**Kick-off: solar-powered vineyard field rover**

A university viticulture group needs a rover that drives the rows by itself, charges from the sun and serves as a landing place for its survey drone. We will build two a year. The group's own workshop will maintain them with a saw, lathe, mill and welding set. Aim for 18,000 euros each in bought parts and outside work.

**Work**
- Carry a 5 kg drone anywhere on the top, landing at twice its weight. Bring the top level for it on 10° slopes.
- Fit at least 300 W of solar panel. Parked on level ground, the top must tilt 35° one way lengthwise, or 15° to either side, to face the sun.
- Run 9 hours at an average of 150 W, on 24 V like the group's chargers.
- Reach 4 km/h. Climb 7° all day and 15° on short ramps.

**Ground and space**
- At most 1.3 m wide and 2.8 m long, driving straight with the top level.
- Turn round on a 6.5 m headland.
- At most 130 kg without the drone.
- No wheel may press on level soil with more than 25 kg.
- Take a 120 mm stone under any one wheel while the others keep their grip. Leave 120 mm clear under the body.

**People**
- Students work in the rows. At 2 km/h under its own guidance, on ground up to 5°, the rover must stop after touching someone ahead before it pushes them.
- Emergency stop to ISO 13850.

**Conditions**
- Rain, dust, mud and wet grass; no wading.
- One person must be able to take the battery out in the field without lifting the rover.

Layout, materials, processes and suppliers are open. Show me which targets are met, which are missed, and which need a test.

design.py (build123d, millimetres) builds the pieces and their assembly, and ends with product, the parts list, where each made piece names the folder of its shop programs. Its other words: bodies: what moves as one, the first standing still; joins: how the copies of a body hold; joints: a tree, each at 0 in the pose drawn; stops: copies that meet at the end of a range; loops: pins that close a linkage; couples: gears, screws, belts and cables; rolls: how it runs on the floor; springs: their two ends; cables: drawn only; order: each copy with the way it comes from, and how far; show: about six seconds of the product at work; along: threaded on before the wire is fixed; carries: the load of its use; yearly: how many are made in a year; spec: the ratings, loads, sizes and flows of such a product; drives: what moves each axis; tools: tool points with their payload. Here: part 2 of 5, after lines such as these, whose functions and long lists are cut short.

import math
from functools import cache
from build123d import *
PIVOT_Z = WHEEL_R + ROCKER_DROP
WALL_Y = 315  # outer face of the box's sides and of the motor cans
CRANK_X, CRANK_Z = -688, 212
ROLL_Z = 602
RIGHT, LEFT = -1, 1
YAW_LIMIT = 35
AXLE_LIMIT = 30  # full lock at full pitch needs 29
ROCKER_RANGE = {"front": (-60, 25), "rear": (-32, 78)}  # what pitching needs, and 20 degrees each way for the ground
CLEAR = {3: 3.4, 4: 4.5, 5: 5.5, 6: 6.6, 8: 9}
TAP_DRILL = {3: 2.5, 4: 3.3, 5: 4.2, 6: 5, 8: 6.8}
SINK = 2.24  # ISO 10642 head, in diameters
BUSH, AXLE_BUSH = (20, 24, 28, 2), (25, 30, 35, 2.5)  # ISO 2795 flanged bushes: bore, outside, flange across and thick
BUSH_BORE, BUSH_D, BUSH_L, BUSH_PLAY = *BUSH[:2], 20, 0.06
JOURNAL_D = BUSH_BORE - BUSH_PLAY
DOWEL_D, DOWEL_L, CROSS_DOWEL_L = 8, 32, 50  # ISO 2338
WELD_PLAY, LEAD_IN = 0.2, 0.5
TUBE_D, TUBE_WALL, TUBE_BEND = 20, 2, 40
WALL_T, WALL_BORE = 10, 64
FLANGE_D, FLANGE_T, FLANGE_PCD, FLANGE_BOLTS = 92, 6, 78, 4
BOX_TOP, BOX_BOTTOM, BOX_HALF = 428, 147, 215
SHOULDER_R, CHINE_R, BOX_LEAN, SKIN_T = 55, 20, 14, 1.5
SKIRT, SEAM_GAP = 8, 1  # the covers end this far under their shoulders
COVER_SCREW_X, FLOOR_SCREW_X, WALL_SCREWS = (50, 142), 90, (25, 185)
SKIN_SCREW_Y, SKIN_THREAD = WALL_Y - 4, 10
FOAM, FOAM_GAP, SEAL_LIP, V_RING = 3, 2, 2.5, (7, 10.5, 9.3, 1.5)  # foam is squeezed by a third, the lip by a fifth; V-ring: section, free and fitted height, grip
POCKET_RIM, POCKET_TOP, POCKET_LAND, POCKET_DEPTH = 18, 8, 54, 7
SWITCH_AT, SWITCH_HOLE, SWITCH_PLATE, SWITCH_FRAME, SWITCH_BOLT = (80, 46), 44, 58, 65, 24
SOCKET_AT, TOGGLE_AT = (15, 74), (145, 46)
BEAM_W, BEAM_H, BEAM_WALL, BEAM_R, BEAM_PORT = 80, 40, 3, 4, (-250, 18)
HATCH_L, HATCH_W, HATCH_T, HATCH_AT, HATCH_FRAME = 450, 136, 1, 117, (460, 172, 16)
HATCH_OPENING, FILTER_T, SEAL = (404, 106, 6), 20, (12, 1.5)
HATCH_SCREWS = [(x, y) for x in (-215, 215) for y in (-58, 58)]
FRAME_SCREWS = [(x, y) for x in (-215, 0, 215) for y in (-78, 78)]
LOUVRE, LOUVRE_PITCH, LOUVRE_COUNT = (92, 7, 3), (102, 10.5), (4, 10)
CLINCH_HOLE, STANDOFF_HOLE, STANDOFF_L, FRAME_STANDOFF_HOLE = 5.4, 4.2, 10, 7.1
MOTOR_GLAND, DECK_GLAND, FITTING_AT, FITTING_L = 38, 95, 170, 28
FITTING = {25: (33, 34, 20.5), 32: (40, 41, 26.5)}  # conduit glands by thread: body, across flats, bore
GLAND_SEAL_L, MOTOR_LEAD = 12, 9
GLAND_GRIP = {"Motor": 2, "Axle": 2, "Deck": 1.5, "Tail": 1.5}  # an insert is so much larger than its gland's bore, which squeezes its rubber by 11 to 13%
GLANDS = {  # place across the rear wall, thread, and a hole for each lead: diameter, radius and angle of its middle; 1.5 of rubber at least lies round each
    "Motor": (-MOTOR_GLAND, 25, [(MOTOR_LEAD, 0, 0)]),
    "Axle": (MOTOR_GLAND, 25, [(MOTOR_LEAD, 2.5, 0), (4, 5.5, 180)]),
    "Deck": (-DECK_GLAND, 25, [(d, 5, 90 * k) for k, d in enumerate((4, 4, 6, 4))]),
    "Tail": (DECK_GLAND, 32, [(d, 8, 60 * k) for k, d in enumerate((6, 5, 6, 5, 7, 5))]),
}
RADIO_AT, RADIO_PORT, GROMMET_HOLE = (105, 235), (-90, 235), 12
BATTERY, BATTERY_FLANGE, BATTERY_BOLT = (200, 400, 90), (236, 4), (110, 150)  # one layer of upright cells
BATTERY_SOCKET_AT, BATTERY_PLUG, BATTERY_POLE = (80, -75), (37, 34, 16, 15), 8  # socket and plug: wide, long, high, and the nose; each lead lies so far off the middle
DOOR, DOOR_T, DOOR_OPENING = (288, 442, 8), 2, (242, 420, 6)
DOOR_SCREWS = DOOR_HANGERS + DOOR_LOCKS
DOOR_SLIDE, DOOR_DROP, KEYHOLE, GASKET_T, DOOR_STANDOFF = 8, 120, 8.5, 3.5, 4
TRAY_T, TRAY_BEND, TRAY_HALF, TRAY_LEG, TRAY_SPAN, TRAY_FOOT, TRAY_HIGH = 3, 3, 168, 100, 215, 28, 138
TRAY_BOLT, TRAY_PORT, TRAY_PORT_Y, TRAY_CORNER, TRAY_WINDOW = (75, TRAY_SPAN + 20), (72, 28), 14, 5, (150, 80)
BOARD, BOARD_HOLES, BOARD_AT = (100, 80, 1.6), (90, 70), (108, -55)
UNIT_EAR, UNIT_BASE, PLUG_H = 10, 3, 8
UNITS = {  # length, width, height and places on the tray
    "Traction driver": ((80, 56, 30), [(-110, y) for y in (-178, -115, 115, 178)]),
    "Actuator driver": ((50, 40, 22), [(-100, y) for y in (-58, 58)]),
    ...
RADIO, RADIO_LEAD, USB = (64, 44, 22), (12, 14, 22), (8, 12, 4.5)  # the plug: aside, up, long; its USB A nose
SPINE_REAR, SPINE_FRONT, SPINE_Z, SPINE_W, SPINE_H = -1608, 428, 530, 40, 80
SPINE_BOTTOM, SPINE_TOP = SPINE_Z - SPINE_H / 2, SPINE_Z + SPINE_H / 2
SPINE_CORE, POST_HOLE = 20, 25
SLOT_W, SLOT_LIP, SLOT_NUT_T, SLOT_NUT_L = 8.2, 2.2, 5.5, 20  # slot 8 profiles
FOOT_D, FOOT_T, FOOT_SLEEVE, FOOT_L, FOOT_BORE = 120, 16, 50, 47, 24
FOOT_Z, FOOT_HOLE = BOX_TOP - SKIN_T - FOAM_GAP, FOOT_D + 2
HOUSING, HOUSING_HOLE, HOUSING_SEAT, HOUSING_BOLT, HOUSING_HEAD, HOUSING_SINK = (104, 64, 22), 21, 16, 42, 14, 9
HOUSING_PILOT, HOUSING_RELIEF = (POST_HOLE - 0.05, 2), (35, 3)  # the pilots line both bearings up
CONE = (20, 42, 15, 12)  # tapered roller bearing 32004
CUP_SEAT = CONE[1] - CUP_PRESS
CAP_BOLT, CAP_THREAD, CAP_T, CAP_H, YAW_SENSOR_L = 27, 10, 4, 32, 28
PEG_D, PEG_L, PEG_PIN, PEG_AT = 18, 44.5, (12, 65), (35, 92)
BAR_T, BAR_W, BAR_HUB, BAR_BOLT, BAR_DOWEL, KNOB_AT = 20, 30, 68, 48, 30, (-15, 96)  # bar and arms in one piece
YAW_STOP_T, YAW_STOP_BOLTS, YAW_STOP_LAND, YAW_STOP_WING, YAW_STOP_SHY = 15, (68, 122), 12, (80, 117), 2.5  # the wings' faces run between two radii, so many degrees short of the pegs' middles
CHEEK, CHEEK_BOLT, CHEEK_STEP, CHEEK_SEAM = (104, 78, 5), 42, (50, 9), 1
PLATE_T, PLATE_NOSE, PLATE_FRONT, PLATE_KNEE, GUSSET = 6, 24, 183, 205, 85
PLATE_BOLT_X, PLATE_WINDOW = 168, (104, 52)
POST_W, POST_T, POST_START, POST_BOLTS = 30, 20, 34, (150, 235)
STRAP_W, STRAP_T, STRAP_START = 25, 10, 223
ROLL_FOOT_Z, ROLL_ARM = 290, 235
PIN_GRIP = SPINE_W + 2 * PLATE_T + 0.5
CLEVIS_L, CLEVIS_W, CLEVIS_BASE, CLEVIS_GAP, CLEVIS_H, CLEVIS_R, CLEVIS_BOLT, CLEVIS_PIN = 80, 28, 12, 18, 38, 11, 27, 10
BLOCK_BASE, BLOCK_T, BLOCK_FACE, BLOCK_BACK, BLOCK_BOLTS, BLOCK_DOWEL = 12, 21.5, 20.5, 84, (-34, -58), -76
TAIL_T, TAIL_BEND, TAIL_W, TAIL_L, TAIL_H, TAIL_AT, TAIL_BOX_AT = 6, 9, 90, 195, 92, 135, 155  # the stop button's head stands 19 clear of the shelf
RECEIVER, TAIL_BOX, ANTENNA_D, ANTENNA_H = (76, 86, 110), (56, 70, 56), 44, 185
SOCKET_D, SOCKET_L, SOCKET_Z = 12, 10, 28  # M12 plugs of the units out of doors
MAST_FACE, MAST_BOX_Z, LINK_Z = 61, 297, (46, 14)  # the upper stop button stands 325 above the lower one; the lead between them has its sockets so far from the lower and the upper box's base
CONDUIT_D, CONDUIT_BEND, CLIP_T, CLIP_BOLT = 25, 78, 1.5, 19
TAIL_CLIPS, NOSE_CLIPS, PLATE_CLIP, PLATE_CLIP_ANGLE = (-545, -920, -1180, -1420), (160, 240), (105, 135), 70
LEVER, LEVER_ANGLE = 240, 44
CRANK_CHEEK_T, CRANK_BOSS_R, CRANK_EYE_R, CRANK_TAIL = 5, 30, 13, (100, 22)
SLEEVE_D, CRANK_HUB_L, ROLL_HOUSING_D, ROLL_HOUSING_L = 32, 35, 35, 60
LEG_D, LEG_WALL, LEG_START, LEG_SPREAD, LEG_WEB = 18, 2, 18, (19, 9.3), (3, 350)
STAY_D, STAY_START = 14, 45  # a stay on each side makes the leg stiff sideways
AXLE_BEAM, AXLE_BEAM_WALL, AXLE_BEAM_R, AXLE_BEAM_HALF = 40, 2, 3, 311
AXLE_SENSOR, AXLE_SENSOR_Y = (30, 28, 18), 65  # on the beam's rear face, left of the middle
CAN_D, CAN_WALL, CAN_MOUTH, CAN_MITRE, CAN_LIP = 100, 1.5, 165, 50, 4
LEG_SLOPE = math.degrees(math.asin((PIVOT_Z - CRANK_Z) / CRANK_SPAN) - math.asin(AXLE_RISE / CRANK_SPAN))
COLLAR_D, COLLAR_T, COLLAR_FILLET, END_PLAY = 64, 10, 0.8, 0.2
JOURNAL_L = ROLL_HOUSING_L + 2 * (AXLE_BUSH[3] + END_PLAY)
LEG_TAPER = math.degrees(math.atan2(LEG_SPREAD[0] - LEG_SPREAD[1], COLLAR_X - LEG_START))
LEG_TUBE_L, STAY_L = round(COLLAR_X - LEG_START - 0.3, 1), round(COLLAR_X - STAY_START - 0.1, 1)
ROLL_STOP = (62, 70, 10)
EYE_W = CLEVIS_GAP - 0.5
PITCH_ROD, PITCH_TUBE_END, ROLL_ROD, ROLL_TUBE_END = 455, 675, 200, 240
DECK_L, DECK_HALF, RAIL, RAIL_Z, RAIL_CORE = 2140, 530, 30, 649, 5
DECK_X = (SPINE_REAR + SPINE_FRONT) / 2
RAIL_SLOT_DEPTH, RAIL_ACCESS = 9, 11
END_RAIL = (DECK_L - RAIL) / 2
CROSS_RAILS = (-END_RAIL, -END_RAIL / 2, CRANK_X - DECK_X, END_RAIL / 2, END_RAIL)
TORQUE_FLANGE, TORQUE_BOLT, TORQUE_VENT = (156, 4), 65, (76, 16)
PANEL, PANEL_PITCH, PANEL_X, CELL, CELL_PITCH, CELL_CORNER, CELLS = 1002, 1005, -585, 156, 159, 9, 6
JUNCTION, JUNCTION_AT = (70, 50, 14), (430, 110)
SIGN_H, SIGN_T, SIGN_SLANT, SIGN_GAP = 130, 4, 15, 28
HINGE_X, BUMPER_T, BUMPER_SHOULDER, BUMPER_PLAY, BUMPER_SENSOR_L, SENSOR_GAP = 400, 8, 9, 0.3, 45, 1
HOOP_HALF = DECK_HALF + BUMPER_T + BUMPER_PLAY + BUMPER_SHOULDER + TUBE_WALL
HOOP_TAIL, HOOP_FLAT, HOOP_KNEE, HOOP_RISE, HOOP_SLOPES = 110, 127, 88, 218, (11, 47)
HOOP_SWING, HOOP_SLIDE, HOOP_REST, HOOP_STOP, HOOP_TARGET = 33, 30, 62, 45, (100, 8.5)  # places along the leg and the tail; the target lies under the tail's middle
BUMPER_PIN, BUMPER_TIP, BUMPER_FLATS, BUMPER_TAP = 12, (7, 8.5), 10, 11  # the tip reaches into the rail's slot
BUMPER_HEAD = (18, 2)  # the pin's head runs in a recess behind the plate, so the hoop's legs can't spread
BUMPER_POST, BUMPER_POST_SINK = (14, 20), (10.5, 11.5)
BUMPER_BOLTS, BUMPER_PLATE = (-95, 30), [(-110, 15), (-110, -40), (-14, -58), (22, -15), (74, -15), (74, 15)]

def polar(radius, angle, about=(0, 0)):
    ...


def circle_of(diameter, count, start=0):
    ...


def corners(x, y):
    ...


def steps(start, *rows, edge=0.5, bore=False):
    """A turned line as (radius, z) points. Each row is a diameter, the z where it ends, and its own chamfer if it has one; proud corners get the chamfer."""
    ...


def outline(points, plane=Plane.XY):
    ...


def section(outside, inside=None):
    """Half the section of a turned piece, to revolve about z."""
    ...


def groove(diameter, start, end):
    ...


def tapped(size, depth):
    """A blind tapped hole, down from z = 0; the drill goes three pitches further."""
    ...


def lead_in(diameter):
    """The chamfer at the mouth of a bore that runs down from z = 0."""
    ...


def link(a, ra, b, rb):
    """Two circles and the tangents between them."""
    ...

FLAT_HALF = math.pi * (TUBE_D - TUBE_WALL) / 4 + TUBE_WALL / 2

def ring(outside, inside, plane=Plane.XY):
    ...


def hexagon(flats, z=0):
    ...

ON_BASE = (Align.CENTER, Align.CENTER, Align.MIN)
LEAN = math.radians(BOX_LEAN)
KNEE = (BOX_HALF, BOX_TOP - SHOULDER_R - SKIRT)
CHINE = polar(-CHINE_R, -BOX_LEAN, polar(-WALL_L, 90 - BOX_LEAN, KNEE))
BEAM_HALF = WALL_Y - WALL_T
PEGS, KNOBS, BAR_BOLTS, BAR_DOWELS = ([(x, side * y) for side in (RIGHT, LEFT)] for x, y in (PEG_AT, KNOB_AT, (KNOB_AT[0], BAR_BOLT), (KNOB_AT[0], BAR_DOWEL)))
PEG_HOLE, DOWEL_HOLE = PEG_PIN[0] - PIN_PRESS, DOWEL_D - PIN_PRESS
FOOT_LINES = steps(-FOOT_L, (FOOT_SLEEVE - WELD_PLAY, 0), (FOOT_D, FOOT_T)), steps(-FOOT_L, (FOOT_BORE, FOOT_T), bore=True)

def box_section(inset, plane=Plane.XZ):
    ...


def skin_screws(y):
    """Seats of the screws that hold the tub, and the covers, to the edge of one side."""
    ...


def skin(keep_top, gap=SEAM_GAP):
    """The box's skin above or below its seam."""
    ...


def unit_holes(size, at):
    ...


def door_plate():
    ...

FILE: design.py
def make_battery_door():
    """Carries the battery. Four screws in round holes lock it; only with these out, and the other four slackened, does it slide off its keyholes.
    The plug is pulled first, through the hatch. Door and pack stand 108 high, so on 20 battens, which keep the fingers off the ground, they pass out forward under the box."""
    with BuildPart() as door:
        extrude(door_plate(), DOOR_T, dir=(0, 0, 1))
    return door.part


def make_door_gasket():
    with BuildPart() as gasket:
        with BuildSketch():
            RectangleRounded(*DOOR)
            RectangleRounded(*DOOR_OPENING, mode=Mode.SUBTRACT)
            with Locations(*DOOR_SCREWS):
                Circle(KEYHOLE / 2, mode=Mode.SUBTRACT)
        extrude(amount=GASKET_T)
    return gasket.part


def cover_holes(way):
    own = (unit_holes(RADIO, RADIO_AT), CLINCH_HOLE) if way > 0 else ([RADIO_PORT], GROMMET_HOLE)
    return [([(way * x, side * SKIN_SCREW_Y) for x in COVER_SCREW_X for side in (RIGHT, LEFT)], CLEAR[4]), ([(0, 0)], FOOT_HOLE), own]


def cover(way):
    """The front (1) or rear (-1) half, which slides out from under the spine."""
    with BuildPart() as half:
        extrude(skin(True), WALL_Y, both=True)
        split(bisect_by=Plane((way * SEAM_GAP, 0, 0), z_dir=(way, 0, 0)))  # the seam over the beam
        for places, diameter in cover_holes(way):
            with Locations(*((x, y, BOX_TOP) for x, y in places)):
                Hole(diameter / 2, 5)
    return half.part


def make_front_cover():
    return cover(1)


def make_rear_cover():
    return cover(-1)


def louvre_places():
    return [((i - (LOUVRE_COUNT[0] - 1) / 2) * LOUVRE_PITCH[0], (j - (LOUVRE_COUNT[1] - 1) / 2) * LOUVRE_PITCH[1]) for i in range(LOUVRE_COUNT[0]) for j in range(LOUVRE_COUNT[1])]


def make_hatch():
    long, wide, high = LOUVRE
    with BuildPart() as hood:
        extrude(outline([(-wide / 2, 0), (wide / 2, 0), (-wide / 2, high)], Plane.YZ), long / 2, both=True)
        extrude(outline([(-long / 2, 0), (long / 2, 0), (long / 2 - high, high), (high - long / 2, high)], Plane.XZ), wide, both=True, mode=Mode.INTERSECT)
    with BuildPart() as hatch:
        with BuildSketch():
            Rectangle(HATCH_L, HATCH_W)
            with Locations(*HATCH_SCREWS):
                Circle(CLEAR[4] / 2, mode=Mode.SUBTRACT)
        extrude(amount=HATCH_T)
        with Locations(*louvre_places()):
            with Locations((0, 0, HATCH_T)):
                add(hood.part)
            add(hood.part, mode=Mode.SUBTRACT)
    return hatch.part


def frame_holes():
    with BuildSketch() as sketch:
        RectangleRounded(*HATCH_OPENING)
        for places, diameter in ((FRAME_SCREWS, CLEAR[4]), (HATCH_SCREWS, CLINCH_HOLE)):
            with Locations(*places):
                Circle(diameter / 2)
    return sketch.sketch


def make_hatch_frame():
    """A shallow pan that holds the hatch off the wall; z = 0 lies on the wall."""
    long, wide, high = HATCH_FRAME
    with BuildPart() as pan:
        for plane, across, along in ((Plane.XZ, long, wide), (Plane.YZ, wide, long)):
            half = [((across - SKIN_T) / 2, z) for z in (0, high - SKIN_T / 2)]
            with BuildSketch(plane):
                with BuildLine():
                    FilletPolyline(*half, *((-x, z) for x, z in half[::-1]), radius=1.5 * SKIN_T)
                trace(line_width=SKIN_T)
            extrude(amount=along / 2 - 2 * SKIN_T, both=True)
        extrude(frame_holes(), high, dir=(0, 0, 1), mode=Mode.SUBTRACT)
    return pan.part


def side_pocket():
    wall = polar(CHINE_R - POCKET_RIM, -BOX_LEAN, CHINE)
    half = [(wall[0] + (z - wall[1]) * math.tan(LEAN), z - PIVOT_Z) for z in (BOX_BOTTOM + POCKET_RIM, PIVOT_Z + POCKET_TOP)]
    with BuildSketch() as sketch:
        Polygon(*half, *((-x, y) for x, y in half[::-1]), align=None)
        Circle(POCKET_LAND, mode=Mode.SUBTRACT)
        fillet([v for v in sketch.vertices() if v.Y > 0 or v.Y < -POCKET_LAND - 1], 10)
    return sketch.sketch


def spigot_clock(end, side):
    """A spigot is turned so that its stop pin stands in the middle of the rocker's swing."""
    return side * sum(ROCKER_RANGE[end]) / 2


def side_edge_screws():
    """The skin's screws, in a side plate's own frame."""
    own = Plane((0, -WALL_Y, PIVOT_Z), x_dir=(1, 0, 0), z_dir=(0, -1, 0)).location.inverse()
    return [own * seat.offset(-SKIN_T).location for seats in skin_screws(-SKIN_SCREW_Y) for seat in seats]


SIDE_PLANE = Plane((0, -PIVOT_Z, 0))
SWITCH_BOLTS = [(SWITCH_AT[0] + x, SWITCH_AT[1] + y) for x, y in corners(SWITCH_BOLT, SWITCH_BOLT)]


def box_side(side):
    """z = 0 is the outer face, and the origin lies on the rocker's axis."""
    with BuildPart() as plate:
        extrude(box_section(SKIN_T, SIDE_PLANE), WALL_T - FOAM, dir=(0, 0, -1))
        extrude(box_section(SKIN_T + FOAM_GAP, SIDE_PLANE), WALL_T, dir=(0, 0, -1))  # leaves a rebate for the seal, inside the screws
        extrude(Plane.XY.offset(-WALL_T) * side_pocket(), POCKET_DEPTH, dir=(0, 0, 1), mode=Mode.SUBTRACT)
        Hole(WALL_BORE / 2)
        with Locations(*circle_of(FLANGE_PCD, FLANGE_BOLTS, spigot_clock("front", side))):
            Hole(3)
        with Locations(*side_edge_screws()):
            add(tapped(4, SKIN_THREAD), mode=Mode.SUBTRACT)
        if side == RIGHT:
            for places, diameter in (([SWITCH_AT], SWITCH_HOLE), (SWITCH_BOLTS, 4), ([SOCKET_AT], 20), ([TOGGLE_AT], 12)):
                with Locations(*places):
                    Hole(diameter / 2)
    return plate.part


def make_right_side():
    return box_side(RIGHT)


def make_left_side():
    return box_side(LEFT)


def make_box_beam():
    with BuildPart() as beam:
        with BuildSketch(Plane.XZ):
            RectangleRounded(BEAM_W, BEAM_H, BEAM_R)
            RectangleRounded(BEAM_W - 2 * BEAM_WALL, BEAM_H - 2 * BEAM_WALL, BEAM_R - BEAM_WALL, mode=Mode.SUBTRACT)
        extrude(amount=BEAM_HALF, both=True)
        Hole(FOOT_SLEEVE / 2)
        with Locations(Plane.YZ.offset(BEAM_W / 2)), Locations((BEAM_PORT[0], 0)):
            Hole(BEAM_PORT[1] / 2, 2 * BEAM_WALL)
    return beam.part


def make_yaw_foot():
    with BuildPart() as foot:
        revolve(section(*FOOT_LINES), Axis.Z)
        for places, diameter in ((BAR_BOLTS, 8), (BAR_DOWELS, DOWEL_HOLE)):
            with Locations(*places):
                Hole(diameter / 2)
    return foot.part


def tray_holes():
    """Tapped M3 for the units, and plain for the board's standoffs."""
    return ([hole for size, places in UNITS.values() for at in places for hole in unit_holes(size, at)],
            [(BOARD_AT[0] + x, BOARD_AT[1] + y) for x, y in corners(BOARD_HOLES[0] / 2, BOARD_HOLES[1] / 2)])


TRAY_TOP_HALF = TRAY_SPAN - TRAY_BEND - 2 * TRAY_T


def make_tray():
    """A bridge over the battery that carries the electronics and spreads their heat."""
    middle = [(TRAY_SPAN + TRAY_FOOT, TRAY_T / 2), (TRAY_SPAN - TRAY_T / 2, TRAY_T / 2), (TRAY_SPAN - TRAY_T / 2, TRAY_HIGH - TRAY_T / 2)]
    with BuildPart() as tray:
        with BuildSketch(Plane.YZ):
            with BuildLine():
                FilletPolyline(*middle, *((-y, z) for y, z in middle[::-1]), radius=TRAY_BEND + TRAY_T / 2)
            trace(line_width=TRAY_T)
        extrude(amount=TRAY_LEG, both=True)
        with BuildSketch(Plane.XY.offset(TRAY_HIGH - TRAY_T)):
            RectangleRounded(2 * TRAY_HALF, 2 * TRAY_TOP_HALF, TRAY_CORNER)
        extrude(amount=TRAY_T)
        for places, diameter in ((tray_holes()[0], 3), (tray_holes()[1], STANDOFF_HOLE), (corners(*TRAY_BOLT), CLINCH_HOLE)):
            with Locations(*places):
                Hole(diameter / 2)
        with BuildSketch(), Locations((0, TRAY_PORT_Y)):
            SlotOverall(*TRAY_PORT)
        extrude(amount=TRAY_HIGH, mode=Mode.SUBTRACT)
        with BuildSketch(Plane.XZ), Locations((0, TRAY_HIGH / 2)):
            SlotOverall(*TRAY_WINDOW)
        extrude(amount=TRAY_SPAN + 1, both=True, mode=Mode.SUBTRACT)
    return tray.part


def make_stop_board():
    with BuildPart() as board:
        with BuildSketch():
            Rectangle(*BOARD[:2])
            with GridLocations(*BOARD_HOLES, 2, 2):
                Circle(1.6, mode=Mode.SUBTRACT)
        extrude(amount=BOARD[2])
    return board.part


def plug_nose():
    """Narrower at the top, so that it goes in one way up only."""
    wide, _, high, deep = BATTERY_PLUG
    with BuildPart() as nose:
        with BuildSketch(Plane.XZ), Locations((0, high / 2)):
            Trapezoid(wide - 5, high - 5, 75)
        extrude(amount=deep)
    return nose.part


def make_battery_plug():
    with BuildPart() as body:
        Box(*BATTERY_PLUG[:3], align=(Align.CENTER, Align.MIN, Align.MIN))
        fillet(body.edges().filter_by(Axis.Y), 2)
        add(plug_nose())
    return body.part


def make_battery():
    with BuildPart() as battery:
        with BuildSketch():
            RectangleRounded(*BATTERY[:2], 8)
        extrude(amount=BATTERY[2])
        with Locations((*BATTERY_SOCKET_AT, BATTERY[2])):
            Box(*BATTERY_PLUG[:3], align=(Align.CENTER, Align.MAX, Align.MIN))
            add(plug_nose(), mode=Mode.SUBTRACT)
        with BuildSketch():
            RectangleRounded(BATTERY_FLANGE[0], BATTERY[1], 8)
            with Locations(*corners(*BATTERY_BOLT)):
                Circle(CLEAR[6] / 2, mode=Mode.SUBTRACT)
        extrude(amount=BATTERY_FLANGE[1])
    return battery.part


def cased_unit(size, screw=3, plug=True):
    """A cased electronic unit with two screw ears, and its keyed socket on top."""
    long, wide, high = size
    with BuildPart() as unit:
        with BuildSketch():
            RectangleRounded(long + 2 * UNIT_EAR, wide, 3)
            with Locations(*unit_holes(size, (0, 0))):
                Circle(CLEAR[screw] / 2, mode=Mode.SUBTRACT)
        extrude(amount=UNIT_BASE)
        with BuildSketch():
            RectangleRounded(long, wide, 4)
        extrude(amount=high)
        chamfer(unit.edges().group_by(Axis.Z)[-1], 1.5)
        if plug:
            with Locations((0, 0, high)):
                Box(long - 12, 12, PLUG_H, align=ON_BASE)
    return unit.part


def make_radio():
    with BuildPart() as radio:
        add(cased_unit(RADIO, 4, plug=False))
        with Locations(Plane((RADIO[0] / 2, 12, 14), z_dir=(1, 0, 0)), Plane((20, RADIO[1] / 2, 14), z_dir=(0, 1, 0))):
            Cylinder(3, 55, align=ON_BASE)
        with Locations((-RADIO[0] / 2, *RADIO_LEAD[:2])):
            Box(*USB, align=(Align.MIN, Align.CENTER, Align.CENTER), mode=Mode.SUBTRACT)
        with BuildSketch(Plane.XZ.offset(-RADIO[1] / 2)), Locations((-12, 12)):  # a nine-pin D-sub shell
            Trapezoid(17, 8, 80, rotation=180)
            Trapezoid(15, 6, 80, rotation=180, mode=Mode.SUBTRACT)
        extrude(amount=-5)
    return radio.part


def make_radio_plug():
    with BuildPart() as body:
        Box(RADIO_LEAD[2], USB[1] + 4, USB[2] + 4, align=(Align.MAX, Align.CENTER, Align.CENTER))
        fillet(body.edges().filter_by(Axis.X), 2)
        Box(*USB, align=(Align.MIN, Align.CENTER, Align.CENTER))
    return body.part


def make_main_switch():
    with BuildPart() as switch:
        with BuildSketch():
            RectangleRounded(SWITCH_PLATE, SWITCH_PLATE, 3)
            with GridLocations(2 * SWITCH_BOLT, 2 * SWITCH_BOLT, 2, 2):
                Circle(CLEAR[4] / 2, mode=Mode.SUBTRACT)
        extrude(amount=4)
        with Locations((0, 0, -50)):
            Cylinder(SWITCH_HOLE / 2 - 1, 50, align=ON_BASE)
    return switch.part


def make_switch_frame():
    with BuildPart() as surround:
        with BuildSketch():
            RectangleRounded(SWITCH_FRAME, SWITCH_FRAME, 5)
            RectangleRounded(SWITCH_PLATE, SWITCH_PLATE, 3, mode=Mode.SUBTRACT)
        extrude(amount=6)
    return surround.part


def make_switch_knob():
    with BuildPart() as knob:
        Cylinder(24, 9, align=ON_BASE)
        with BuildSketch():
            SlotOverall(46, 11, rotation=90)
        extrude(amount=24)
        fillet(knob.edges().group_by(Axis.Z)[-1], 2)
    return knob.part


def make_charge_socket():
    with BuildPart() as socket:
        revolve(section(steps(-22, (16, -WALL_T), (20, 0), (28, 4), (25, 16), edge=1)), Axis.Z)
    return socket.part


def make_toggle_switch():
    with BuildPart() as toggle:
        revolve(section([(5, -28), (5, -WALL_T), (6, -WALL_T), (6, 7), (2, 9), (3, 24), (1.5, 26)]), Axis.Z)
        extrude(hexagon(17), 4)
    return toggle.part


def conduit_fitting(size):
    body, flats, bore = FITTING[size]
    with BuildPart() as fitting:
        revolve(section(steps(-10, (size, 0), (body, FITTING_L), edge=0.4)), Axis.Z)
        extrude(hexagon(flats), 6)
        Hole(bore / 2)
    return fitting.part


def gland_seal(name):
    _, size, leads = GLANDS[name]
    with BuildPart() as seal:
        revolve(section(steps(0, (FITTING[size][2] + GLAND_GRIP[name], GLAND_SEAL_L))), Axis.Z)
        for d, radius, angle in leads:
            with Locations(polar(radius, angle)):
                Hole(d / 2)
    return seal.part


def fitting_nut(size):
    with BuildPart() as nut:
        extrude(hexagon(FITTING[size][1] - 2), 5)
        Hole(size / 2)
    return nut.part


def grommet(hole, wall):
    with BuildPart() as part:
        revolve(section(steps(-wall - 2, (hole + 3, -wall), (hole, 0), (hole + 3, 2)), steps(-wall - 2, (hole - 5, 2), bore=True)), Axis.Z)
    return part.part


def make_seam_seal():
    """A rubber T-section: its lip lies on the tub's edge under the cover's, and its back behind both."""
    with BuildPart() as seal:
        with BuildSketch(Plane.XZ):
            add(box_section(0.3, Plane.XY))
            add(box_section(SKIN_T + SEAL[1], Plane.XY), mode=Mode.SUBTRACT)
            for keep_top, gap in ((True, SEAL_LIP - SEAM_GAP), (False, SEAM_GAP)):
                add(Plane.XZ.to_local_coords(skin(keep_top, gap)), mode=Mode.SUBTRACT)
            with Locations(KNEE):
                Rectangle(2 * SEAL[0], SEAL[0], mode=Mode.INTERSECT)
        extrude(amount=BEAM_HALF, both=True)
    return seal.part


def make_top_seal():
    """A foam T-section on the beam: its lip lies between the covers, and its back under both."""
    with BuildPart() as seal:
        with BuildSketch(Plane.XZ.offset(FOOT_D / 2)):
            Rectangle(SEAL[0], FOAM, align=(Align.CENTER, Align.MIN))
            Rectangle(FOAM, FOAM_GAP + SKIN_T, align=(Align.CENTER, Align.MIN))
        extrude(amount=BEAM_HALF - FOOT_D / 2)
    return seal.part


def make_side_seal():
    with BuildPart() as seal:
        with BuildSketch(SIDE_PLANE.offset(-WALL_T)):
            add(box_section(SKIN_T + FOAM_GAP - FOAM, Plane.XY))
            add(box_section(SKIN_T + FOAM_GAP, Plane.XY), mode=Mode.SUBTRACT)
        extrude(amount=FOAM, dir=(0, 0, 1))
    return seal.part


def make_v_ring():
    """z = 0 is its back, and its lip bears on the covers."""
    wide, high, _, grip = V_RING
    with BuildPart() as seal:
        revolve(outline([(FOOT_D / 2 + r, -z) for r, z in ((-grip, 0), (wide - 2, 0), (wide, 6), (2, 6), (wide, high - 0.8), (wide - 0.5, high), (0, 6.8), (-grip, 6))], Plane.XZ), Axis.Z)
    return seal.part


def make_filter_mat():
    """Fills the openings of frame and tub, and comes off with the hatch, which leaves the way to the battery's plug free."""
    with BuildPart() as mat:
        with BuildSketch():
            RectangleRounded(*HATCH_OPENING)
        extrude(amount=FILTER_T)
    return mat.part


# ================================================================ chassis
LOW_CONE = SPINE_BOTTOM - HOUSING[2] + HOUSING_SEAT - CONE[2]
HIGH_CONE = SPINE_TOP + HOUSING[2] - HOUSING_SEAT + CONE[2]
POST_SEAT, POST_FOOT, POST_TOP = FOOT_Z + FOOT_T, FOOT_Z - FOOT_L + 1, HIGH_CONE + 11
POST_TAIL, POST_COLLAR = POST_FOOT - 29, 38
POST_LINE = steps(POST_TAIL, (16, POST_FOOT, 1.4), (FOOT_BORE + 0.05, POST_SEAT), (POST_COLLAR, POST_SEAT + 6), (28, LOW_CONE), (CONE[0], POST_TOP, 0.7))
POST_RELIEF = (13, POST_FOOT - 5.5, POST_FOOT - 2)
MAGNET, HOLDER, HOLDER_STEM, MAGNET_GAP = (6, 3), (14, 8), (6, 8), 2
HOLDER_LINE = steps(-HOLDER_STEM[1], (HOLDER_STEM[0], 0), HOLDER, edge=0.3)
YAW_SENSOR_Z = POST_TOP + HOLDER[1] + MAGNET_GAP
CAP_LINES = steps(0, (HOUSING[1], CAP_T), (44, CAP_H)), steps(0, (38, CAP_H - 8), (12, CAP_H), bore=True)
PEG_LINES = steps(0, (PEG_D, PEG_L)), steps(0, (PEG_PIN[0] + 0.2, PEG_L), bore=True)
PIVOT_HEAD, PIVOT_FLATS = (30, 5), 24
PIVOT_PIN = steps(-PIVOT_HEAD[1], (PIVOT_HEAD[0], 0), (JOURNAL_D, PIN_GRIP), (12, PIN_GRIP + 20, 1.2))
PIVOT_RELIEF = (9.4, PIN_GRIP + 1.5, PIN_GRIP + 4.5)  # a land before it centres the washer
CLIP_AT = CLEVIS_W + 0.8
CLEVIS_PIN_LINE = steps(-2.5, (15, 0), (CLEVIS_PIN - 0.05, CLIP_AT + 3.5), edge=0.4)
CLIP_GROOVE = (8, CLIP_AT, CLIP_AT + 1.05)  # DIN 6799 size 8
SLOT_HEIGHTS = [SPINE_Z + s * SPINE_CORE - CRANK_Z for s in (-1, 1)]
PLATE_THREADS = [*((0, z) for z in POST_BOLTS), (PLATE_BOLT_X, POST_BOLTS[-1])]
PLATE_CLIP_BOLT = polar(CLIP_BOLT, PLATE_CLIP_ANGLE + 90, PLATE_CLIP)
CLIP_R = CONDUIT_D / 2 + CLIP_T + 0.1
ROLL_FOOT_BOLTS = [ROLL_FOOT_Z - CRANK_Z + s * CLEVIS_BOLT for s in (-1, 1)]


def slot(face, wide, depth, rib):
    """A slot's outline in a face that lies `face` from the profile's core, toward +x. Ribs run from the core to the corners."""
    half = [(face + 1, SLOT_W / 2), (face - SLOT_LIP, SLOT_W / 2), (face - SLOT_LIP, wide), (wide + rib, wide), (face - depth, face - depth - rib)]
    return outline([*half, *((x, -y) for x, y in half[::-1])])


def spine_section():
    with BuildSketch() as sketch:
        RectangleRounded(SPINE_W, SPINE_H, 3)
        for s in (-1, 1):
            with Locations((0, s * SPINE_CORE)):
                Circle(TAP_DRILL[8] / 2, mode=Mode.SUBTRACT)
                with PolarLocations(0, 3, 0, s * 270):
                    add(slot(SPINE_W / 2, 11, 13, 1.7), mode=Mode.SUBTRACT)
        quarter = [(17.8, 6.8), (11.5, 6.8), (4.7, 13.6)]
        half = [*quarter, *((-x, y) for x, y in quarter[::-1])]
        Polygon(*half, *((-x, -y) for x, y in half), align=None, mode=Mode.SUBTRACT)
        with GridLocations(SPINE_W - 9, SPINE_H - 9, 2, 2):
            RectangleRounded(5, 5, 1.5, mode=Mode.SUBTRACT)
    return sketch.sketch


def rail_section():
    with BuildSketch() as sketch:
        RectangleRounded(RAIL, RAIL, 2)
        Circle(RAIL_CORE / 2, mode=Mode.SUBTRACT)
        with PolarLocations(0, 4):
            add(slot(RAIL / 2, 8.2, RAIL_SLOT_DEPTH, 1.3), mode=Mode.SUBTRACT)
        with GridLocations(RAIL - 6.8, RAIL - 6.8, 2, 2):
            RectangleRounded(4, 4, 1.2, mode=Mode.SUBTRACT)
    return sketch.sketch


CORE_TAP, DOWEL_DEPTH = 20, 28
PIVOT_BLOCKS = [(SPINE_FRONT, 1), (SPINE_REAR, -1), (CRANK_X + SPINE_FRONT - DECK_X - END_RAIL, 1)]  # place and way; the middle one carries the rail that the roll actuator works
PITCH_FOOT_X = SPINE_REAR + CLEVIS_L / 2
SPINE_DOWELS = [*((x + way * BLOCK_DOWEL, 1) for x, way in PIVOT_BLOCKS), (PITCH_FOOT_X, -1)]  # place, and top or underside
PLATE_DOWELS = [(x, SPINE_Z - CRANK_Z) for x in (0, PLATE_BOLT_X)]


def make_spine():
    with BuildPart() as spine:
        extrude(Plane.YZ.offset(SPINE_REAR) * spine_section(), SPINE_FRONT - SPINE_REAR, dir=(1, 0, 0))
        Hole(POST_HOLE / 2)
        with Locations(Plane.YZ.offset(SPINE_REAR)), Locations((0, -SPINE_CORE), (0, SPINE_CORE)):
            Hole(4, CORE_TAP)
        with Locations(*(Plane((x, 0, up * SPINE_H / 2), z_dir=(0, 0, up)) for x, up in SPINE_DOWELS)):
            Hole(DOWEL_D / 2, DOWEL_DEPTH)
        with Locations(Plane.XZ), Locations(*((CRANK_X + x, 0) for x, _ in PLATE_DOWELS)):
            Hole(DOWEL_HOLE / 2)
    return spine.part


def make_spine_cap():
    with BuildPart() as cap:
        with BuildSketch():
            RectangleRounded(SPINE_W, SPINE_H, 3)
        extrude(amount=4)
        with Locations((0, -SPINE_CORE, -10), (0, SPINE_CORE, -10)):
            Cylinder(TAP_DRILL[8] / 2 + 0.02, 10, align=ON_BASE)
    return cap.part


def make_rail_cap():
    with BuildPart() as cap:
        with BuildSketch():
            RectangleRounded(RAIL, RAIL, 2)
        extrude(amount=3)
        with Locations((0, 0, -10)):
            Cylinder(RAIL_CORE / 2 + 0.02, 10, align=ON_BASE)
    return cap.part


def make_yaw_post():
    with BuildPart() as post:
        revolve(section(POST_LINE), Axis.Z)
        revolve(groove(*POST_RELIEF), Axis.Z, mode=Mode.SUBTRACT)
        with Locations((0, 0, POST_TOP)):
            Hole(HOLDER_STEM[0] / 2 + 0.05, HOLDER_STEM[1] + 1)
    return post.part


def make_magnet_holder():
    """Keeps the magnet clear of the post's steel, which would short its field."""
    with BuildPart() as holder:
        revolve(section(HOLDER_LINE), Axis.Z)
        with Locations((0, 0, HOLDER[1])):
            Hole(MAGNET[0] / 2 + 0.05, MAGNET[1])
    return holder.part


def housing_outline():
    with BuildSketch() as sketch:
        RectangleRounded(*HOUSING[:2], 10)
    return sketch.sketch


def make_yaw_housing():
    """z = 0 lies on the spine."""
    with BuildPart() as housing:
        extrude(housing_outline(), HOUSING[2])
        with Locations((0, 0, -HOUSING_PILOT[1])):
            Cylinder(HOUSING_PILOT[0] / 2, HOUSING_PILOT[1], align=ON_BASE)
        with Locations((0, 0, HOUSING[2])):
            CounterBoreHole(HOUSING_HOLE / 2, CUP_SEAT / 2, HOUSING_SEAT)
            Hole(HOUSING_RELIEF[0] / 2, HOUSING_SEAT + HOUSING_RELIEF[1])
            add(lead_in(CUP_SEAT), mode=Mode.SUBTRACT)
            with Locations((-HOUSING_BOLT, 0), (HOUSING_BOLT, 0)):
                CounterBoreHole(CLEAR[8] / 2, HOUSING_HEAD / 2, HOUSING_SINK)
            with Locations((-CAP_BOLT, 0), (CAP_BOLT, 0)):
                add(tapped(4, CAP_THREAD), mode=Mode.SUBTRACT)
    return housing.part


def make_yaw_cap():
    with BuildPart() as cap:
        revolve(section(*CAP_LINES), Axis.Z)
        with Locations((-CAP_BOLT, 0), (CAP_BOLT, 0)):
            Hole(CLEAR[4] / 2)
    return cap.part


def yaw_cheek(up):
    """The upper (1) or lower (-1) half; the upper one's tongue lies in the lower one's notch."""
    gap = up * CHEEK_SEAM / 2
    tongue, step = CHEEK_STEP[0] / 2 - gap, CHEEK_STEP[1] / 2
    half = [(tongue, gap - step), (tongue, gap + step), (CHEEK[0] / 2, gap + step), (CHEEK[0] / 2, up * CHEEK[1] / 2)]
    with BuildPart() as cheek:
        with BuildSketch() as sketch:
            add(outline([*half, *((-x, y) for x, y in half[::-1])]))
            fillet([v for v in sketch.vertices() if abs(v.Y) > SPINE_CORE], 5)
            with Locations((-CHEEK_BOLT, up * SPINE_CORE), (CHEEK_BOLT, up * SPINE_CORE)):
                Circle(CLEAR[8] / 2, mode=Mode.SUBTRACT)
        extrude(amount=CHEEK[2], dir=(0, 0, 1))
    return cheek.part


def make_yaw_cheek():
    return yaw_cheek(-1)


def make_upper_yaw_cheek():
    return yaw_cheek(1)


def make_yaw_bar():
    """Lies on the yaw foot, and holds the pegs 98 from the axis."""
    with BuildPart() as bar:
        with BuildSketch():
            Circle(BAR_HUB / 2)
            with Locations((KNOB_AT[0], 0)):
                SlotCenterToCenter(2 * KNOB_AT[1], BAR_W, rotation=90)
            for knob, peg in zip(KNOBS, PEGS):
                add(link(knob, BAR_W / 2, peg, BAR_W / 2))
        extrude(amount=BAR_T, dir=(0, 0, 1))
        for places, diameter in (([(0, 0)], POST_COLLAR + 0.5), (BAR_BOLTS, CLEAR[8]), (BAR_DOWELS, DOWEL_D), (PEGS, PEG_HOLE), (KNOBS, 8)):
            with Locations(*places):
                Hole(diameter / 2)
    return bar.part


def make_star_knob():
    with BuildPart() as knob:
        with BuildSketch(Plane.XY.offset(15)):
            Circle(16)
            with PolarLocations(19, 6):
                Circle(5.5, mode=Mode.SUBTRACT)
        extrude(amount=13)
        revolve(section(steps(-16, (8, 0), (18, 16), edge=0.6)), Axis.Z)
    return knob.part


def make_yaw_stop():
    """Hangs under the spine. At full lock a peg lies in one of its two seats: 2.3 kN on 230 mm2."""
    reach, angle = math.hypot(*PEG_AT), math.degrees(math.atan2(PEG_AT[1], PEG_AT[0])) - YAW_LIMIT
    half = [(YAW_STOP_BOLTS[0] - YAW_STOP_LAND, YAW_STOP_LAND), *(polar(r, angle - YAW_STOP_SHY) for r in YAW_STOP_WING), (YAW_STOP_BOLTS[1] + YAW_STOP_LAND, YAW_STOP_LAND)]
    with BuildPart() as stop:
        with BuildSketch() as sketch:
            add(outline([*((x, -y) for x, y in half), *half[::-1]]))
            fillet(sketch.vertices(), 5)
            with Locations(polar(reach, angle), polar(reach, -angle)):
                Circle(PEG_D / 2, mode=Mode.SUBTRACT)
        extrude(amount=YAW_STOP_T, dir=(0, 0, 1))
        with Locations(*((x, 0) for x in YAW_STOP_BOLTS)):
            Hole(CLEAR[8] / 2)
    return stop.part


def make_yaw_peg():
    with BuildPart() as peg:
        revolve(section(*PEG_LINES), Axis.Z)
    return peg.part


def make_yaw_pin():
    with BuildPart() as dowel:
        add(pin(*PEG_PIN))
        with Locations((0, 0, PEG_PIN[1])):
            Hole(3, 12)
    return dowel.part

def make_crank_plate():
    """The origin lies on the crank's pivot."""
    top, under = SPINE_TOP - CRANK_Z, SPINE_BOTTOM - CRANK_Z
    knee = (PLATE_FRONT - 8, PLATE_KNEE)
    tangent = math.degrees(math.atan2(knee[1], knee[0]) - math.acos(PLATE_NOSE / math.hypot(*knee)))
    with BuildPart() as plate:
        with BuildSketch() as sketch:
            with BuildLine():
                Polyline((-PLATE_NOSE, 0), (-PLATE_NOSE, top), (PLATE_FRONT, top), (PLATE_FRONT, under + 10), (PLATE_FRONT + GUSSET, under + 10), (PLATE_FRONT + GUSSET, under - 4))
                RadiusArc((PLATE_FRONT + GUSSET, under - 4), knee, -200)
                Line(knee, polar(PLATE_NOSE, tangent))
                ThreePointArc(polar(PLATE_NOSE, tangent), (0, -PLATE_NOSE), (-PLATE_NOSE, 0))
            make_face()
            fillet([v for v in sketch.vertices() if v.Y > under], 5)
            with Locations((PLATE_BOLT_X / 2, SPINE_Z - CRANK_Z)):
                SlotOverall(*PLATE_WINDOW, mode=Mode.SUBTRACT)
                with GridLocations(PLATE_BOLT_X, 2 * SPINE_CORE, 2, 2):
                    Circle(CLEAR[8] / 2, mode=Mode.SUBTRACT)
        extrude(amount=PLATE_T, dir=(0, 0, 1))
        Hole(BUSH_BORE / 2)
        with Locations(*PLATE_DOWELS):  # they line both plates' pivots up
            Hole(DOWEL_D / 2)
        with Locations(*PLATE_THREADS):
            Hole(2.5)
        with Locations(PLATE_CLIP_BOLT):
            Hole(2)
    return plate.part


def make_crank_post():
    """Stiffens a crank plate's rear edge; the right one carries the roll actuator."""
    with BuildPart() as post:
        with Locations((0, POST_START, 0)):
            Box(POST_W, SPINE_TOP - CRANK_Z - POST_START, POST_T, align=(Align.CENTER, Align.MIN, Align.MIN))
        for heights, diameter in ((SLOT_HEIGHTS, CLEAR[8]), (POST_BOLTS, CLEAR[5]), (ROLL_FOOT_BOLTS, 8)):
            with Locations(*((0, z) for z in heights)):
                Hole(diameter / 2)
    return post.part


def make_crank_strap():
    """Stiffens a crank plate's front edge."""
    with BuildPart() as strap:
        with Locations((0, STRAP_START, 0)):
            Box(STRAP_W, SPINE_TOP - CRANK_Z - STRAP_START, STRAP_T, align=(Align.CENTER, Align.MIN, Align.MIN))
        for heights, size in ((SLOT_HEIGHTS, 8), (POST_BOLTS[-1:], 5)):
            with Locations(*((0, z) for z in heights)):
                Hole(CLEAR[size] / 2)
    return strap.part


def make_pivot_pin():
    with BuildPart() as pin:
        revolve(section(PIVOT_PIN), Axis.Z)
        revolve(groove(*PIVOT_RELIEF), Axis.Z, mode=Mode.SUBTRACT)
        Box(2 * PIVOT_HEAD[0], PIVOT_FLATS, 4 * PIN_GRIP, mode=Mode.INTERSECT)
    return pin.part


def clevis_section():
    """The pin lies on z, and the base at y = -CLEVIS_H."""
    with BuildSketch() as sketch:
        with Locations((0, -CLEVIS_H)):
            Rectangle(CLEVIS_L, CLEVIS_BASE, align=(Align.CENTER, Align.MIN))
            Rectangle(2 * CLEVIS_R, CLEVIS_H, align=(Align.CENTER, Align.MIN))
        Circle(CLEVIS_R)
        fillet([v for v in sketch.vertices() if abs(v.X) < CLEVIS_R + 1 and v.Y < -CLEVIS_R - 1], 5.5)
    return sketch.sketch


def make_clevis():
    with BuildPart() as clevis:
        extrude(clevis_section(), CLEVIS_W / 2, both=True)
        with Locations((0, CLEVIS_BASE - CLEVIS_H, 0)):
            Box(CLEVIS_L, 2 * CLEVIS_H, CLEVIS_GAP, align=(Align.CENTER, Align.MIN, Align.CENTER), mode=Mode.SUBTRACT)
        Hole(CLEVIS_PIN / 2)
        with Locations(*(Plane((s * CLEVIS_BOLT, CLEVIS_BASE - CLEVIS_H, 0), z_dir=(0, 1, 0)) for s in (-1, 1))):
            CounterSinkHole(CLEAR[8] / 2, 4 * SINK, counter_sink_angle=90)
        with Locations(Plane((0, CLEVIS_BASE - CLEVIS_H, 0), z_dir=(0, 1, 0))):
            Hole(DOWEL_HOLE / 2, CLEVIS_BASE)
    return clevis.part


def make_clevis_pin():
    with BuildPart() as pin:
        revolve(section(CLEVIS_PIN_LINE), Axis.Z)
        revolve(groove(*CLIP_GROOVE), Axis.Z, mode=Mode.SUBTRACT)
    return pin.part


def block_section():
    """The pivot block from the side: the origin lies on the top edge of the spine's end, x points away from the spine."""
    back, top = BLOCK_FACE - BLOCK_T, ROLL_Z - SPINE_TOP + SPINE_W / 2
    with BuildSketch() as sketch:
        Polygon((-BLOCK_BACK, 0), (BLOCK_FACE, 0), (BLOCK_FACE, top), (back, top), (back, BLOCK_BASE), (-BLOCK_BACK, BLOCK_BASE), align=None)
        fillet([v for v in sketch.vertices() if abs(v.X - back) < 1 and v.Y < top - 1], 8.5)
    return sketch.sketch


def block_face():
    with BuildSketch() as sketch:
        Rectangle(SPINE_W, ROLL_Z - SPINE_TOP, align=(Align.CENTER, Align.MIN))
        with Locations((0, ROLL_Z - SPINE_TOP)):
            Circle(SPINE_W / 2)
    return sketch.sketch


def make_pivot_block():
    with BuildPart() as block:
        extrude(Plane.XZ * block_section(), SPINE_W / 2, both=True)
        extrude(Plane.YZ * block_face(), BLOCK_BACK, both=True, mode=Mode.INTERSECT)
        with Locations(Plane.YZ.offset(BLOCK_FACE)), Locations((0, ROLL_Z - SPINE_TOP)):
            Hole(BUSH_D / 2)
            add(lead_in(BUSH_D), mode=Mode.SUBTRACT)
        with Locations(*((x, 0) for x in BLOCK_BOLTS)):
            Hole(CLEAR[8] / 2)
        with Locations((BLOCK_DOWEL, 0)):
            Hole(DOWEL_HOLE / 2)
    return block.part


TAIL_BOLTS = [TAIL_H - SPINE_H / 2 + 2 + s * SPINE_CORE for s in (-1, 1)]
TAIL_Z = SPINE_Z - sum(TAIL_BOLTS) / 2
TAIL_HOLES = unit_holes(RECEIVER, (-TAIL_AT, 0)) + unit_holes(TAIL_BOX, (-TAIL_BOX_AT, 0))
MAST_HOLES, MAST_TOP = unit_holes(TAIL_BOX, (-TAIL_BOX_AT, MAST_BOX_Z)), MAST_BOX_Z + TAIL_BOX[1] / 2


def mast_section():
    """The tail's mast from the side, with the rib that stiffens the shelf."""
    with BuildSketch() as sketch:
        Polygon((-TAIL_L, -1), (-40, -1), (-40, 30), (-115, 70), (-115, MAST_TOP), (-TAIL_L, MAST_TOP), align=None)
        fillet([v for v in sketch.vertices() if v.Y > 0], 10)
    return sketch.sketch


def make_tail_bracket():
    """x = 0 lies on the spine's end, z = 0 is the shelf's underside. The shelf's right edge is bent up into a mast for the upper stop button."""
    middle = TAIL_T / 2 - MAST_FACE
    with BuildPart() as mast:
        with BuildSketch(Plane.YZ):
            with BuildLine():
                FilletPolyline((-TAIL_W / 3, TAIL_T / 2), (middle, TAIL_T / 2), (middle, MAST_TOP + 5), radius=TAIL_BEND + TAIL_T / 2)
            trace(line_width=TAIL_T)
        extrude(amount=-2 * TAIL_L)
        extrude(Plane.XZ * mast_section(), TAIL_W, both=True, mode=Mode.INTERSECT)
    with BuildPart() as bracket:
        with BuildSketch(Plane.XZ):
            with BuildLine():
                FilletPolyline((-TAIL_T / 2, TAIL_H), (-TAIL_T / 2, TAIL_T / 2), (-TAIL_L, TAIL_T / 2), radius=TAIL_BEND + TAIL_T / 2)
            trace(line_width=TAIL_T)
        extrude(amount=TAIL_W / 2, both=True)
        add(mast.part)
        with Locations(Plane.YZ), Locations(*((0, z) for z in TAIL_BOLTS)):
            Hole(CLEAR[8] / 2)
        with Locations(Plane.XZ), Locations(*MAST_HOLES):
            Hole(2)
        with Locations(*TAIL_HOLES):
            Hole(2)
    return bracket.part


def plug_socket(at, way):
    with BuildPart() as socket, Locations(Plane(at, z_dir=way)):
        Cylinder(SOCKET_D / 2, 2 * SOCKET_L)
    return socket.part


def make_receiver():
    with BuildPart() as receiver:
        add(cased_unit(RECEIVER, 4, plug=False))
        add(plug_socket((0, RECEIVER[1] / 2, SOCKET_Z), (0, 1, 0)))
        Cylinder(ANTENNA_D / 2, ANTENNA_H, align=ON_BASE)
        fillet(receiver.edges().group_by(Axis.Z)[-1], ANTENNA_D / 2 - 3)
    return receiver.part


def make_tail_box():
    with BuildPart() as box:
        add(cased_unit(TAIL_BOX, 4, plug=False))
        add([plug_socket((x, side * TAIL_BOX[1] / 2, z), (0, side, 0)) for x, side, z in ((0, -1, SOCKET_Z), (-SOCKET_D, 1, SOCKET_Z), (SOCKET_D, 1, SOCKET_Z), (0, 1, LINK_Z[0]))])
        with Locations(Plane((-TAIL_BOX[0] / 2, 0, SOCKET_Z), z_dir=(-1, 0, 0))):
            Hole(11, 20)
    return box.part


def make_button_box():
    """Holds the upper stop button; its socket faces down."""
    with BuildPart() as box:
        add(cased_unit(TAIL_BOX, 4, plug=False))
        add(plug_socket((0, -TAIL_BOX[1] / 2, LINK_Z[1]), (0, -1, 0)))
        with Locations(Plane((-TAIL_BOX[0] / 2, 0, SOCKET_Z), z_dir=(-1, 0, 0))):
            Hole(11, 20)
    return box.part


def make_stop_button():
    with BuildPart() as button:
        revolve(section([(11, -15), (11, 0), (15, 0), (15, 8), (9, 8), (9, 18), (19, 18), (19, 26), (12, 31)]), Axis.Z)
    return button.part


# ================================================================ crank, rear axle and actuators
CRANK_HUB = steps(-CRANK_HUB_L / 2, (SLEEVE_D - WELD_PLAY, CRANK_HUB_L / 2)), steps(-CRANK_HUB_L / 2, (BUSH_D, CRANK_HUB_L / 2), bore=True)
ROLL_HOUSING = steps(-ROLL_HOUSING_L / 2, (ROLL_HOUSING_D - WELD_PLAY, ROLL_HOUSING_L / 2)), steps(-ROLL_HOUSING_L / 2, (AXLE_BUSH[1], ROLL_HOUSING_L / 2), bore=True)
JOURNAL_END = COLLAR_T + JOURNAL_L
JOURNAL_LINE = steps(0, (COLLAR_D, COLLAR_T), (AXLE_BUSH[0] - BUSH_PLAY, JOURNAL_END), (16, JOURNAL_END + 30, 1.4))
JOURNAL_RELIEF = (13, JOURNAL_END, JOURNAL_END + 3.5)
CAN_END = steps(-WALL_T, (CAN_D - 2 * CAN_WALL - WELD_PLAY, -CAN_LIP), (CAN_D, 0)), steps(-WALL_T, (WALL_BORE, 0), bore=True)
CAN_L = WALL_Y - CAN_LIP - CAN_MOUTH
AXLE_SENSOR_HOLES = [(0, y) for y, _ in unit_holes(AXLE_SENSOR, (-AXLE_SENSOR_Y, 0))]
LEVER_EYE = polar(LEVER, LEVER_ANGLE)
SHORT_BUSH = 16


def make_crank_cheek():
    with BuildPart() as cheek:
        with BuildSketch():
            add(link((0, 0), CRANK_BOSS_R, LEVER_EYE, CRANK_EYE_R))
            add(link((0, 0), CRANK_BOSS_R, polar(CRANK_TAIL[0], 180 - LEG_SLOPE), CRANK_TAIL[1]))
            Circle(SLEEVE_D / 2, mode=Mode.SUBTRACT)
        extrude(amount=CRANK_CHEEK_T, dir=(0, 0, 1))
        with Locations(LEVER_EYE):
            Hole(CLEVIS_PIN / 2)
    return cheek.part


def make_crank_hub():
    with BuildPart() as hub:
        revolve(section(*CRANK_HUB), Axis.Z)
    return hub.part


def make_leg_tube():
    with BuildPart() as tube:
        extrude(ring(LEG_D, LEG_D - 2 * LEG_WALL), LEG_TUBE_L)
    return tube.part


def make_leg_stay():
    with BuildPart() as tube:
        extrude(ring(STAY_D, STAY_D - 2 * LEG_WALL), STAY_L)
    return tube.part


def make_leg_web():
    root = LEG_SPREAD[0] - LEG_D / 2
    tip = root - LEG_WEB[1] * math.tan(math.radians(LEG_TAPER))
    with BuildPart() as web:
        extrude(outline([(0, -root), (LEG_WEB[1], -tip), (LEG_WEB[1], tip), (0, root)]), LEG_WEB[0])
    return web.part


def collar_cut():
    """What is milled from the journal's collar: two flats that meet the stop plate, and two chords between them that pass clear of it."""
    touch = [polar(AXLE_BEAM / 2, -90 + s * AXLE_LIMIT) for s in (-1, 1)]
    return [polar(-COLLAR_D / 2, -AXLE_LIMIT, touch[0]), touch[0], (0, 0.5 - AXLE_BEAM / 2), touch[1], polar(COLLAR_D / 2, AXLE_LIMIT, touch[1])]


def make_roll_journal():
    with BuildPart() as journal:
        revolve(section(JOURNAL_LINE), Axis.Z)
        fillet(journal.edges().filter_by(GeomType.CIRCLE).filter_by_position(Axis.Z, COLLAR_T, COLLAR_T).sort_by(SortBy.RADIUS)[0], COLLAR_FILLET)
        revolve(groove(*JOURNAL_RELIEF), Axis.Z, mode=Mode.SUBTRACT)
        extrude(outline([*collar_cut(), (COLLAR_D, -COLLAR_D), (-COLLAR_D, -COLLAR_D)]), COLLAR_T, dir=(0, 0, 1), mode=Mode.SUBTRACT)
    return journal.part


def make_axle_beam():
    with BuildPart() as beam:
        with BuildSketch(Plane.XZ):
            RectangleRounded(AXLE_BEAM, AXLE_BEAM, AXLE_BEAM_R)
            RectangleRounded(AXLE_BEAM - 2 * AXLE_BEAM_WALL, AXLE_BEAM - 2 * AXLE_BEAM_WALL, AXLE_BEAM_R - AXLE_BEAM_WALL, mode=Mode.SUBTRACT)
        extrude(amount=AXLE_BEAM_HALF, both=True)
        Hole(ROLL_HOUSING_D / 2)
        with Locations((0, 0, AXLE_BEAM / 2)), Locations(*AXLE_SENSOR_HOLES):
            Hole(2, 2 * AXLE_BEAM_WALL)
    return beam.part


def make_axle_sensor():
    with BuildPart() as sensor:
        add(cased_unit(AXLE_SENSOR, 4, plug=False))
        add(plug_socket((0, AXLE_SENSOR[1] / 2, AXLE_SENSOR[2] / 2), (0, 1, 0)))
    return sensor.part


def make_roll_housing():
    with BuildPart() as housing:
        revolve(section(*ROLL_HOUSING), Axis.Z)
    return housing.part


def make_roll_stop():
    with BuildPart() as stop:
        with BuildSketch():
            RectangleRounded(*ROLL_STOP[:2], 3)
        extrude(amount=ROLL_STOP[2])
    return stop.part


def make_motor_can():
    """The mouth is cut on the slant: short on top (+x), long where it lies on the beam."""
    with BuildPart() as can:
        extrude(ring(CAN_D, CAN_D - 2 * CAN_WALL, Plane.XY.offset(-CAN_D)), CAN_L + CAN_D)
        split(bisect_by=Plane.XY.rotated((0, -CAN_MITRE, 0)), keep=Keep.TOP)
    return can.part


def make_can_end():
    with BuildPart() as end:
        revolve(section(*CAN_END), Axis.Z)
        with Locations(*circle_of(FLANGE_PCD, FLANGE_BOLTS)):
            Hole(3)
    return end.part


def actuator_eye(neck):
    """An eye for a 10 pin along x, on a tongue that runs up to z = neck."""
    with BuildPart() as eye:
        with BuildSketch(Plane.YZ):
            Circle(10)
            Rectangle(20, neck, align=(Align.CENTER, Align.MIN))
            Circle(CLEVIS_PIN / 2, mode=Mode.SUBTRACT)
        extrude(amount=EYE_W / 2, both=True)
    return eye.part


def actuator_bore(stroke, rod, tube_end):
    """The tube's inside: the screw's nut ends the stroke at both ends of it."""
    return steps(stroke[0] - rod, (24.2, stroke[1] - rod + 15), (20.2, tube_end), edge=0.2, bore=True)


def actuator_rod(length):
    with BuildPart() as rod:
        add(actuator_eye(20))
        revolve(section([(8.5, 18), (8.5, 45), (10, 47), (10, length - 15), (12, length - 15), (12, length)]), Axis.Z)
    return rod.part


PITCH_CAN, PITCH_CAP, PITCH_BAND, PITCH_COLLAR, ROLL_CAN, LEAD_AT, SIGNAL_AT = (48, 232), 32, (104, 130), 68, 36, 50, 72


def make_pitch_actuator():
    """An L-coded socket of 16 A feeds motor and brake, and an eight-pin one the encoder and the limit switches."""
    can, ring_z = PITCH_CAN[0] / 2, PITCH_CAN[1] + PITCH_COLLAR
    band = [(can, PITCH_BAND[0]), (can + 0.5, PITCH_BAND[0]), (can + 0.5, PITCH_BAND[1]), (can, PITCH_BAND[1])]
    with BuildPart() as case:
        revolve(section([(can, PITCH_CAP), *band, (can, PITCH_CAN[1]), (15, PITCH_CAN[1]), (15, ring_z), (16.5, ring_z), (16.5, ring_z + 14), (15, ring_z + 15),
                         (15, PITCH_TUBE_END - 22), (16.5, PITCH_TUBE_END - 21), (16.5, PITCH_TUBE_END)]), Axis.Z)
        add([plug_socket((can, 0, z), (1, 0, 0)) for z in (LEAD_AT, SIGNAL_AT)])
        with Locations(*(Plane((s * 15, 0, z), z_dir=(s, 0, 0)) for s in (-1, 1) for z in (ring_z + 7, PITCH_TUBE_END - 11))):  # screw heads
            Cylinder(4, 3.5, align=ON_BASE)
        revolve(section(actuator_bore(PITCH_STROKE, PITCH_ROD, PITCH_TUBE_END)), Axis.Z, mode=Mode.SUBTRACT)
    return case.part


def make_pitch_cap():
    with BuildPart() as cap:
        add(actuator_eye(24))
        revolve(section([(14, 20), (PITCH_CAN[0] / 2, 26), (PITCH_CAN[0] / 2, PITCH_CAP)]), Axis.Z)
    return cap.part


def make_pitch_collar():
    with BuildPart() as collar:
        revolve(section([(25, 0), (25, 14), (17, PITCH_COLLAR - 10), (17, PITCH_COLLAR)], [(15, 0), (15, PITCH_COLLAR)]), Axis.Z)
        with PolarLocations(24, 8), Locations((0, 0, 16)):
            Box(14, 7, PITCH_COLLAR - 28, align=ON_BASE, mode=Mode.SUBTRACT)
    return collar.part


def make_pitch_rod():
    return actuator_rod(PITCH_ROD)


ROLL_MOTOR, ROLL_GEARBOX = (19, 78, 78), 41  # radius, length, place along the actuator


def make_roll_actuator():
    with BuildPart() as case:
        add(actuator_eye(24))
        revolve(section([(12, 20), (ROLL_CAN / 2, 26), (ROLL_CAN / 2, 100), (16, 104), (16, ROLL_TUBE_END - 12), (17, ROLL_TUBE_END - 12), (17, ROLL_TUBE_END)]), Axis.Z)
        with Locations(Plane((0, 0, ROLL_MOTOR[2]), z_dir=(0, 1, 0))):
            Cylinder(*ROLL_MOTOR[:2], align=ON_BASE)
            Box(ROLL_GEARBOX, ROLL_GEARBOX, ROLL_GEARBOX)
        add(plug_socket((ROLL_CAN / 2, 0, LEAD_AT), (1, 0, 0)))
        revolve(section(actuator_bore(ROLL_STROKE, ROLL_ROD, ROLL_TUBE_END)), Axis.Z, mode=Mode.SUBTRACT)
    return case.part


def make_roll_rod():
    return actuator_rod(ROLL_ROD)


# ================================================================ deck
CROSS_HALF = DECK_HALF - RAIL
TORQUE_LENGTHS = [b - a - RAIL - 2 * TORQUE_FLANGE[1] for a, b in zip(CROSS_RAILS, CROSS_RAILS[1:])]
TORQUE_BOLTS = [(s * TORQUE_BOLT, 0) for s in (-1, 1)]
HANGER_H = RAIL_Z - RAIL / 2 - ROLL_Z
SIGN_SPACER = steps(0, (16, SIGN_GAP), edge=0.3), steps(0, (CLEAR[4], SIGN_GAP), edge=0.3, bore=True)
TAIL_FACE = HOOP_HALF - TUBE_WALL - DECK_HALF
BUMPER_RECESS = BUMPER_HEAD[1] + 2 * BUMPER_PLAY
BUMPER_BUSH = steps(0, (BUMPER_PIN, TAIL_FACE - BUMPER_RECESS + BUMPER_PLAY), (BUMPER_HEAD[0], TAIL_FACE - BUMPER_PLAY), (BUMPER_TIP[0], TAIL_FACE + BUMPER_TIP[1]), edge=0.3)
SPRING_START = BUMPER_BOLTS[0] + SLOT_NUT_L / 2
SPRING_L = -BUMPER_TIP[0] / 2 - SPRING_START
HOOP_POSTS = [polar(-half - BUMPER_POST[0] / 2, slope + 90, polar(along, slope)) for half, along, slope in ((TUBE_D / 2, HOOP_REST, HOOP_SLOPES[0]), (FLAT_HALF, -HOOP_STOP, HOOP_SLOPES[0] + HOOP_SWING))]
BUMPER_SENSOR, SENSOR_FACE = polar(-HOOP_TARGET[1], HOOP_SLOPES[0] + 90, polar(-HOOP_TARGET[0], HOOP_SLOPES[0])), TAIL_FACE - 6 - SENSOR_GAP  # it looks at the head of an M6 screw in the tail
BUMPER_POST_LINE = steps(0, BUMPER_POST, edge=0.3)
PANEL_PLACES = [(PANEL_X + s * PANEL_PITCH / 2, s) for s in (-1, 1)]
JUNCTIONS = [(x + s * JUNCTION_AT[0], s * JUNCTION_AT[1]) for x, s in PANEL_PLACES]
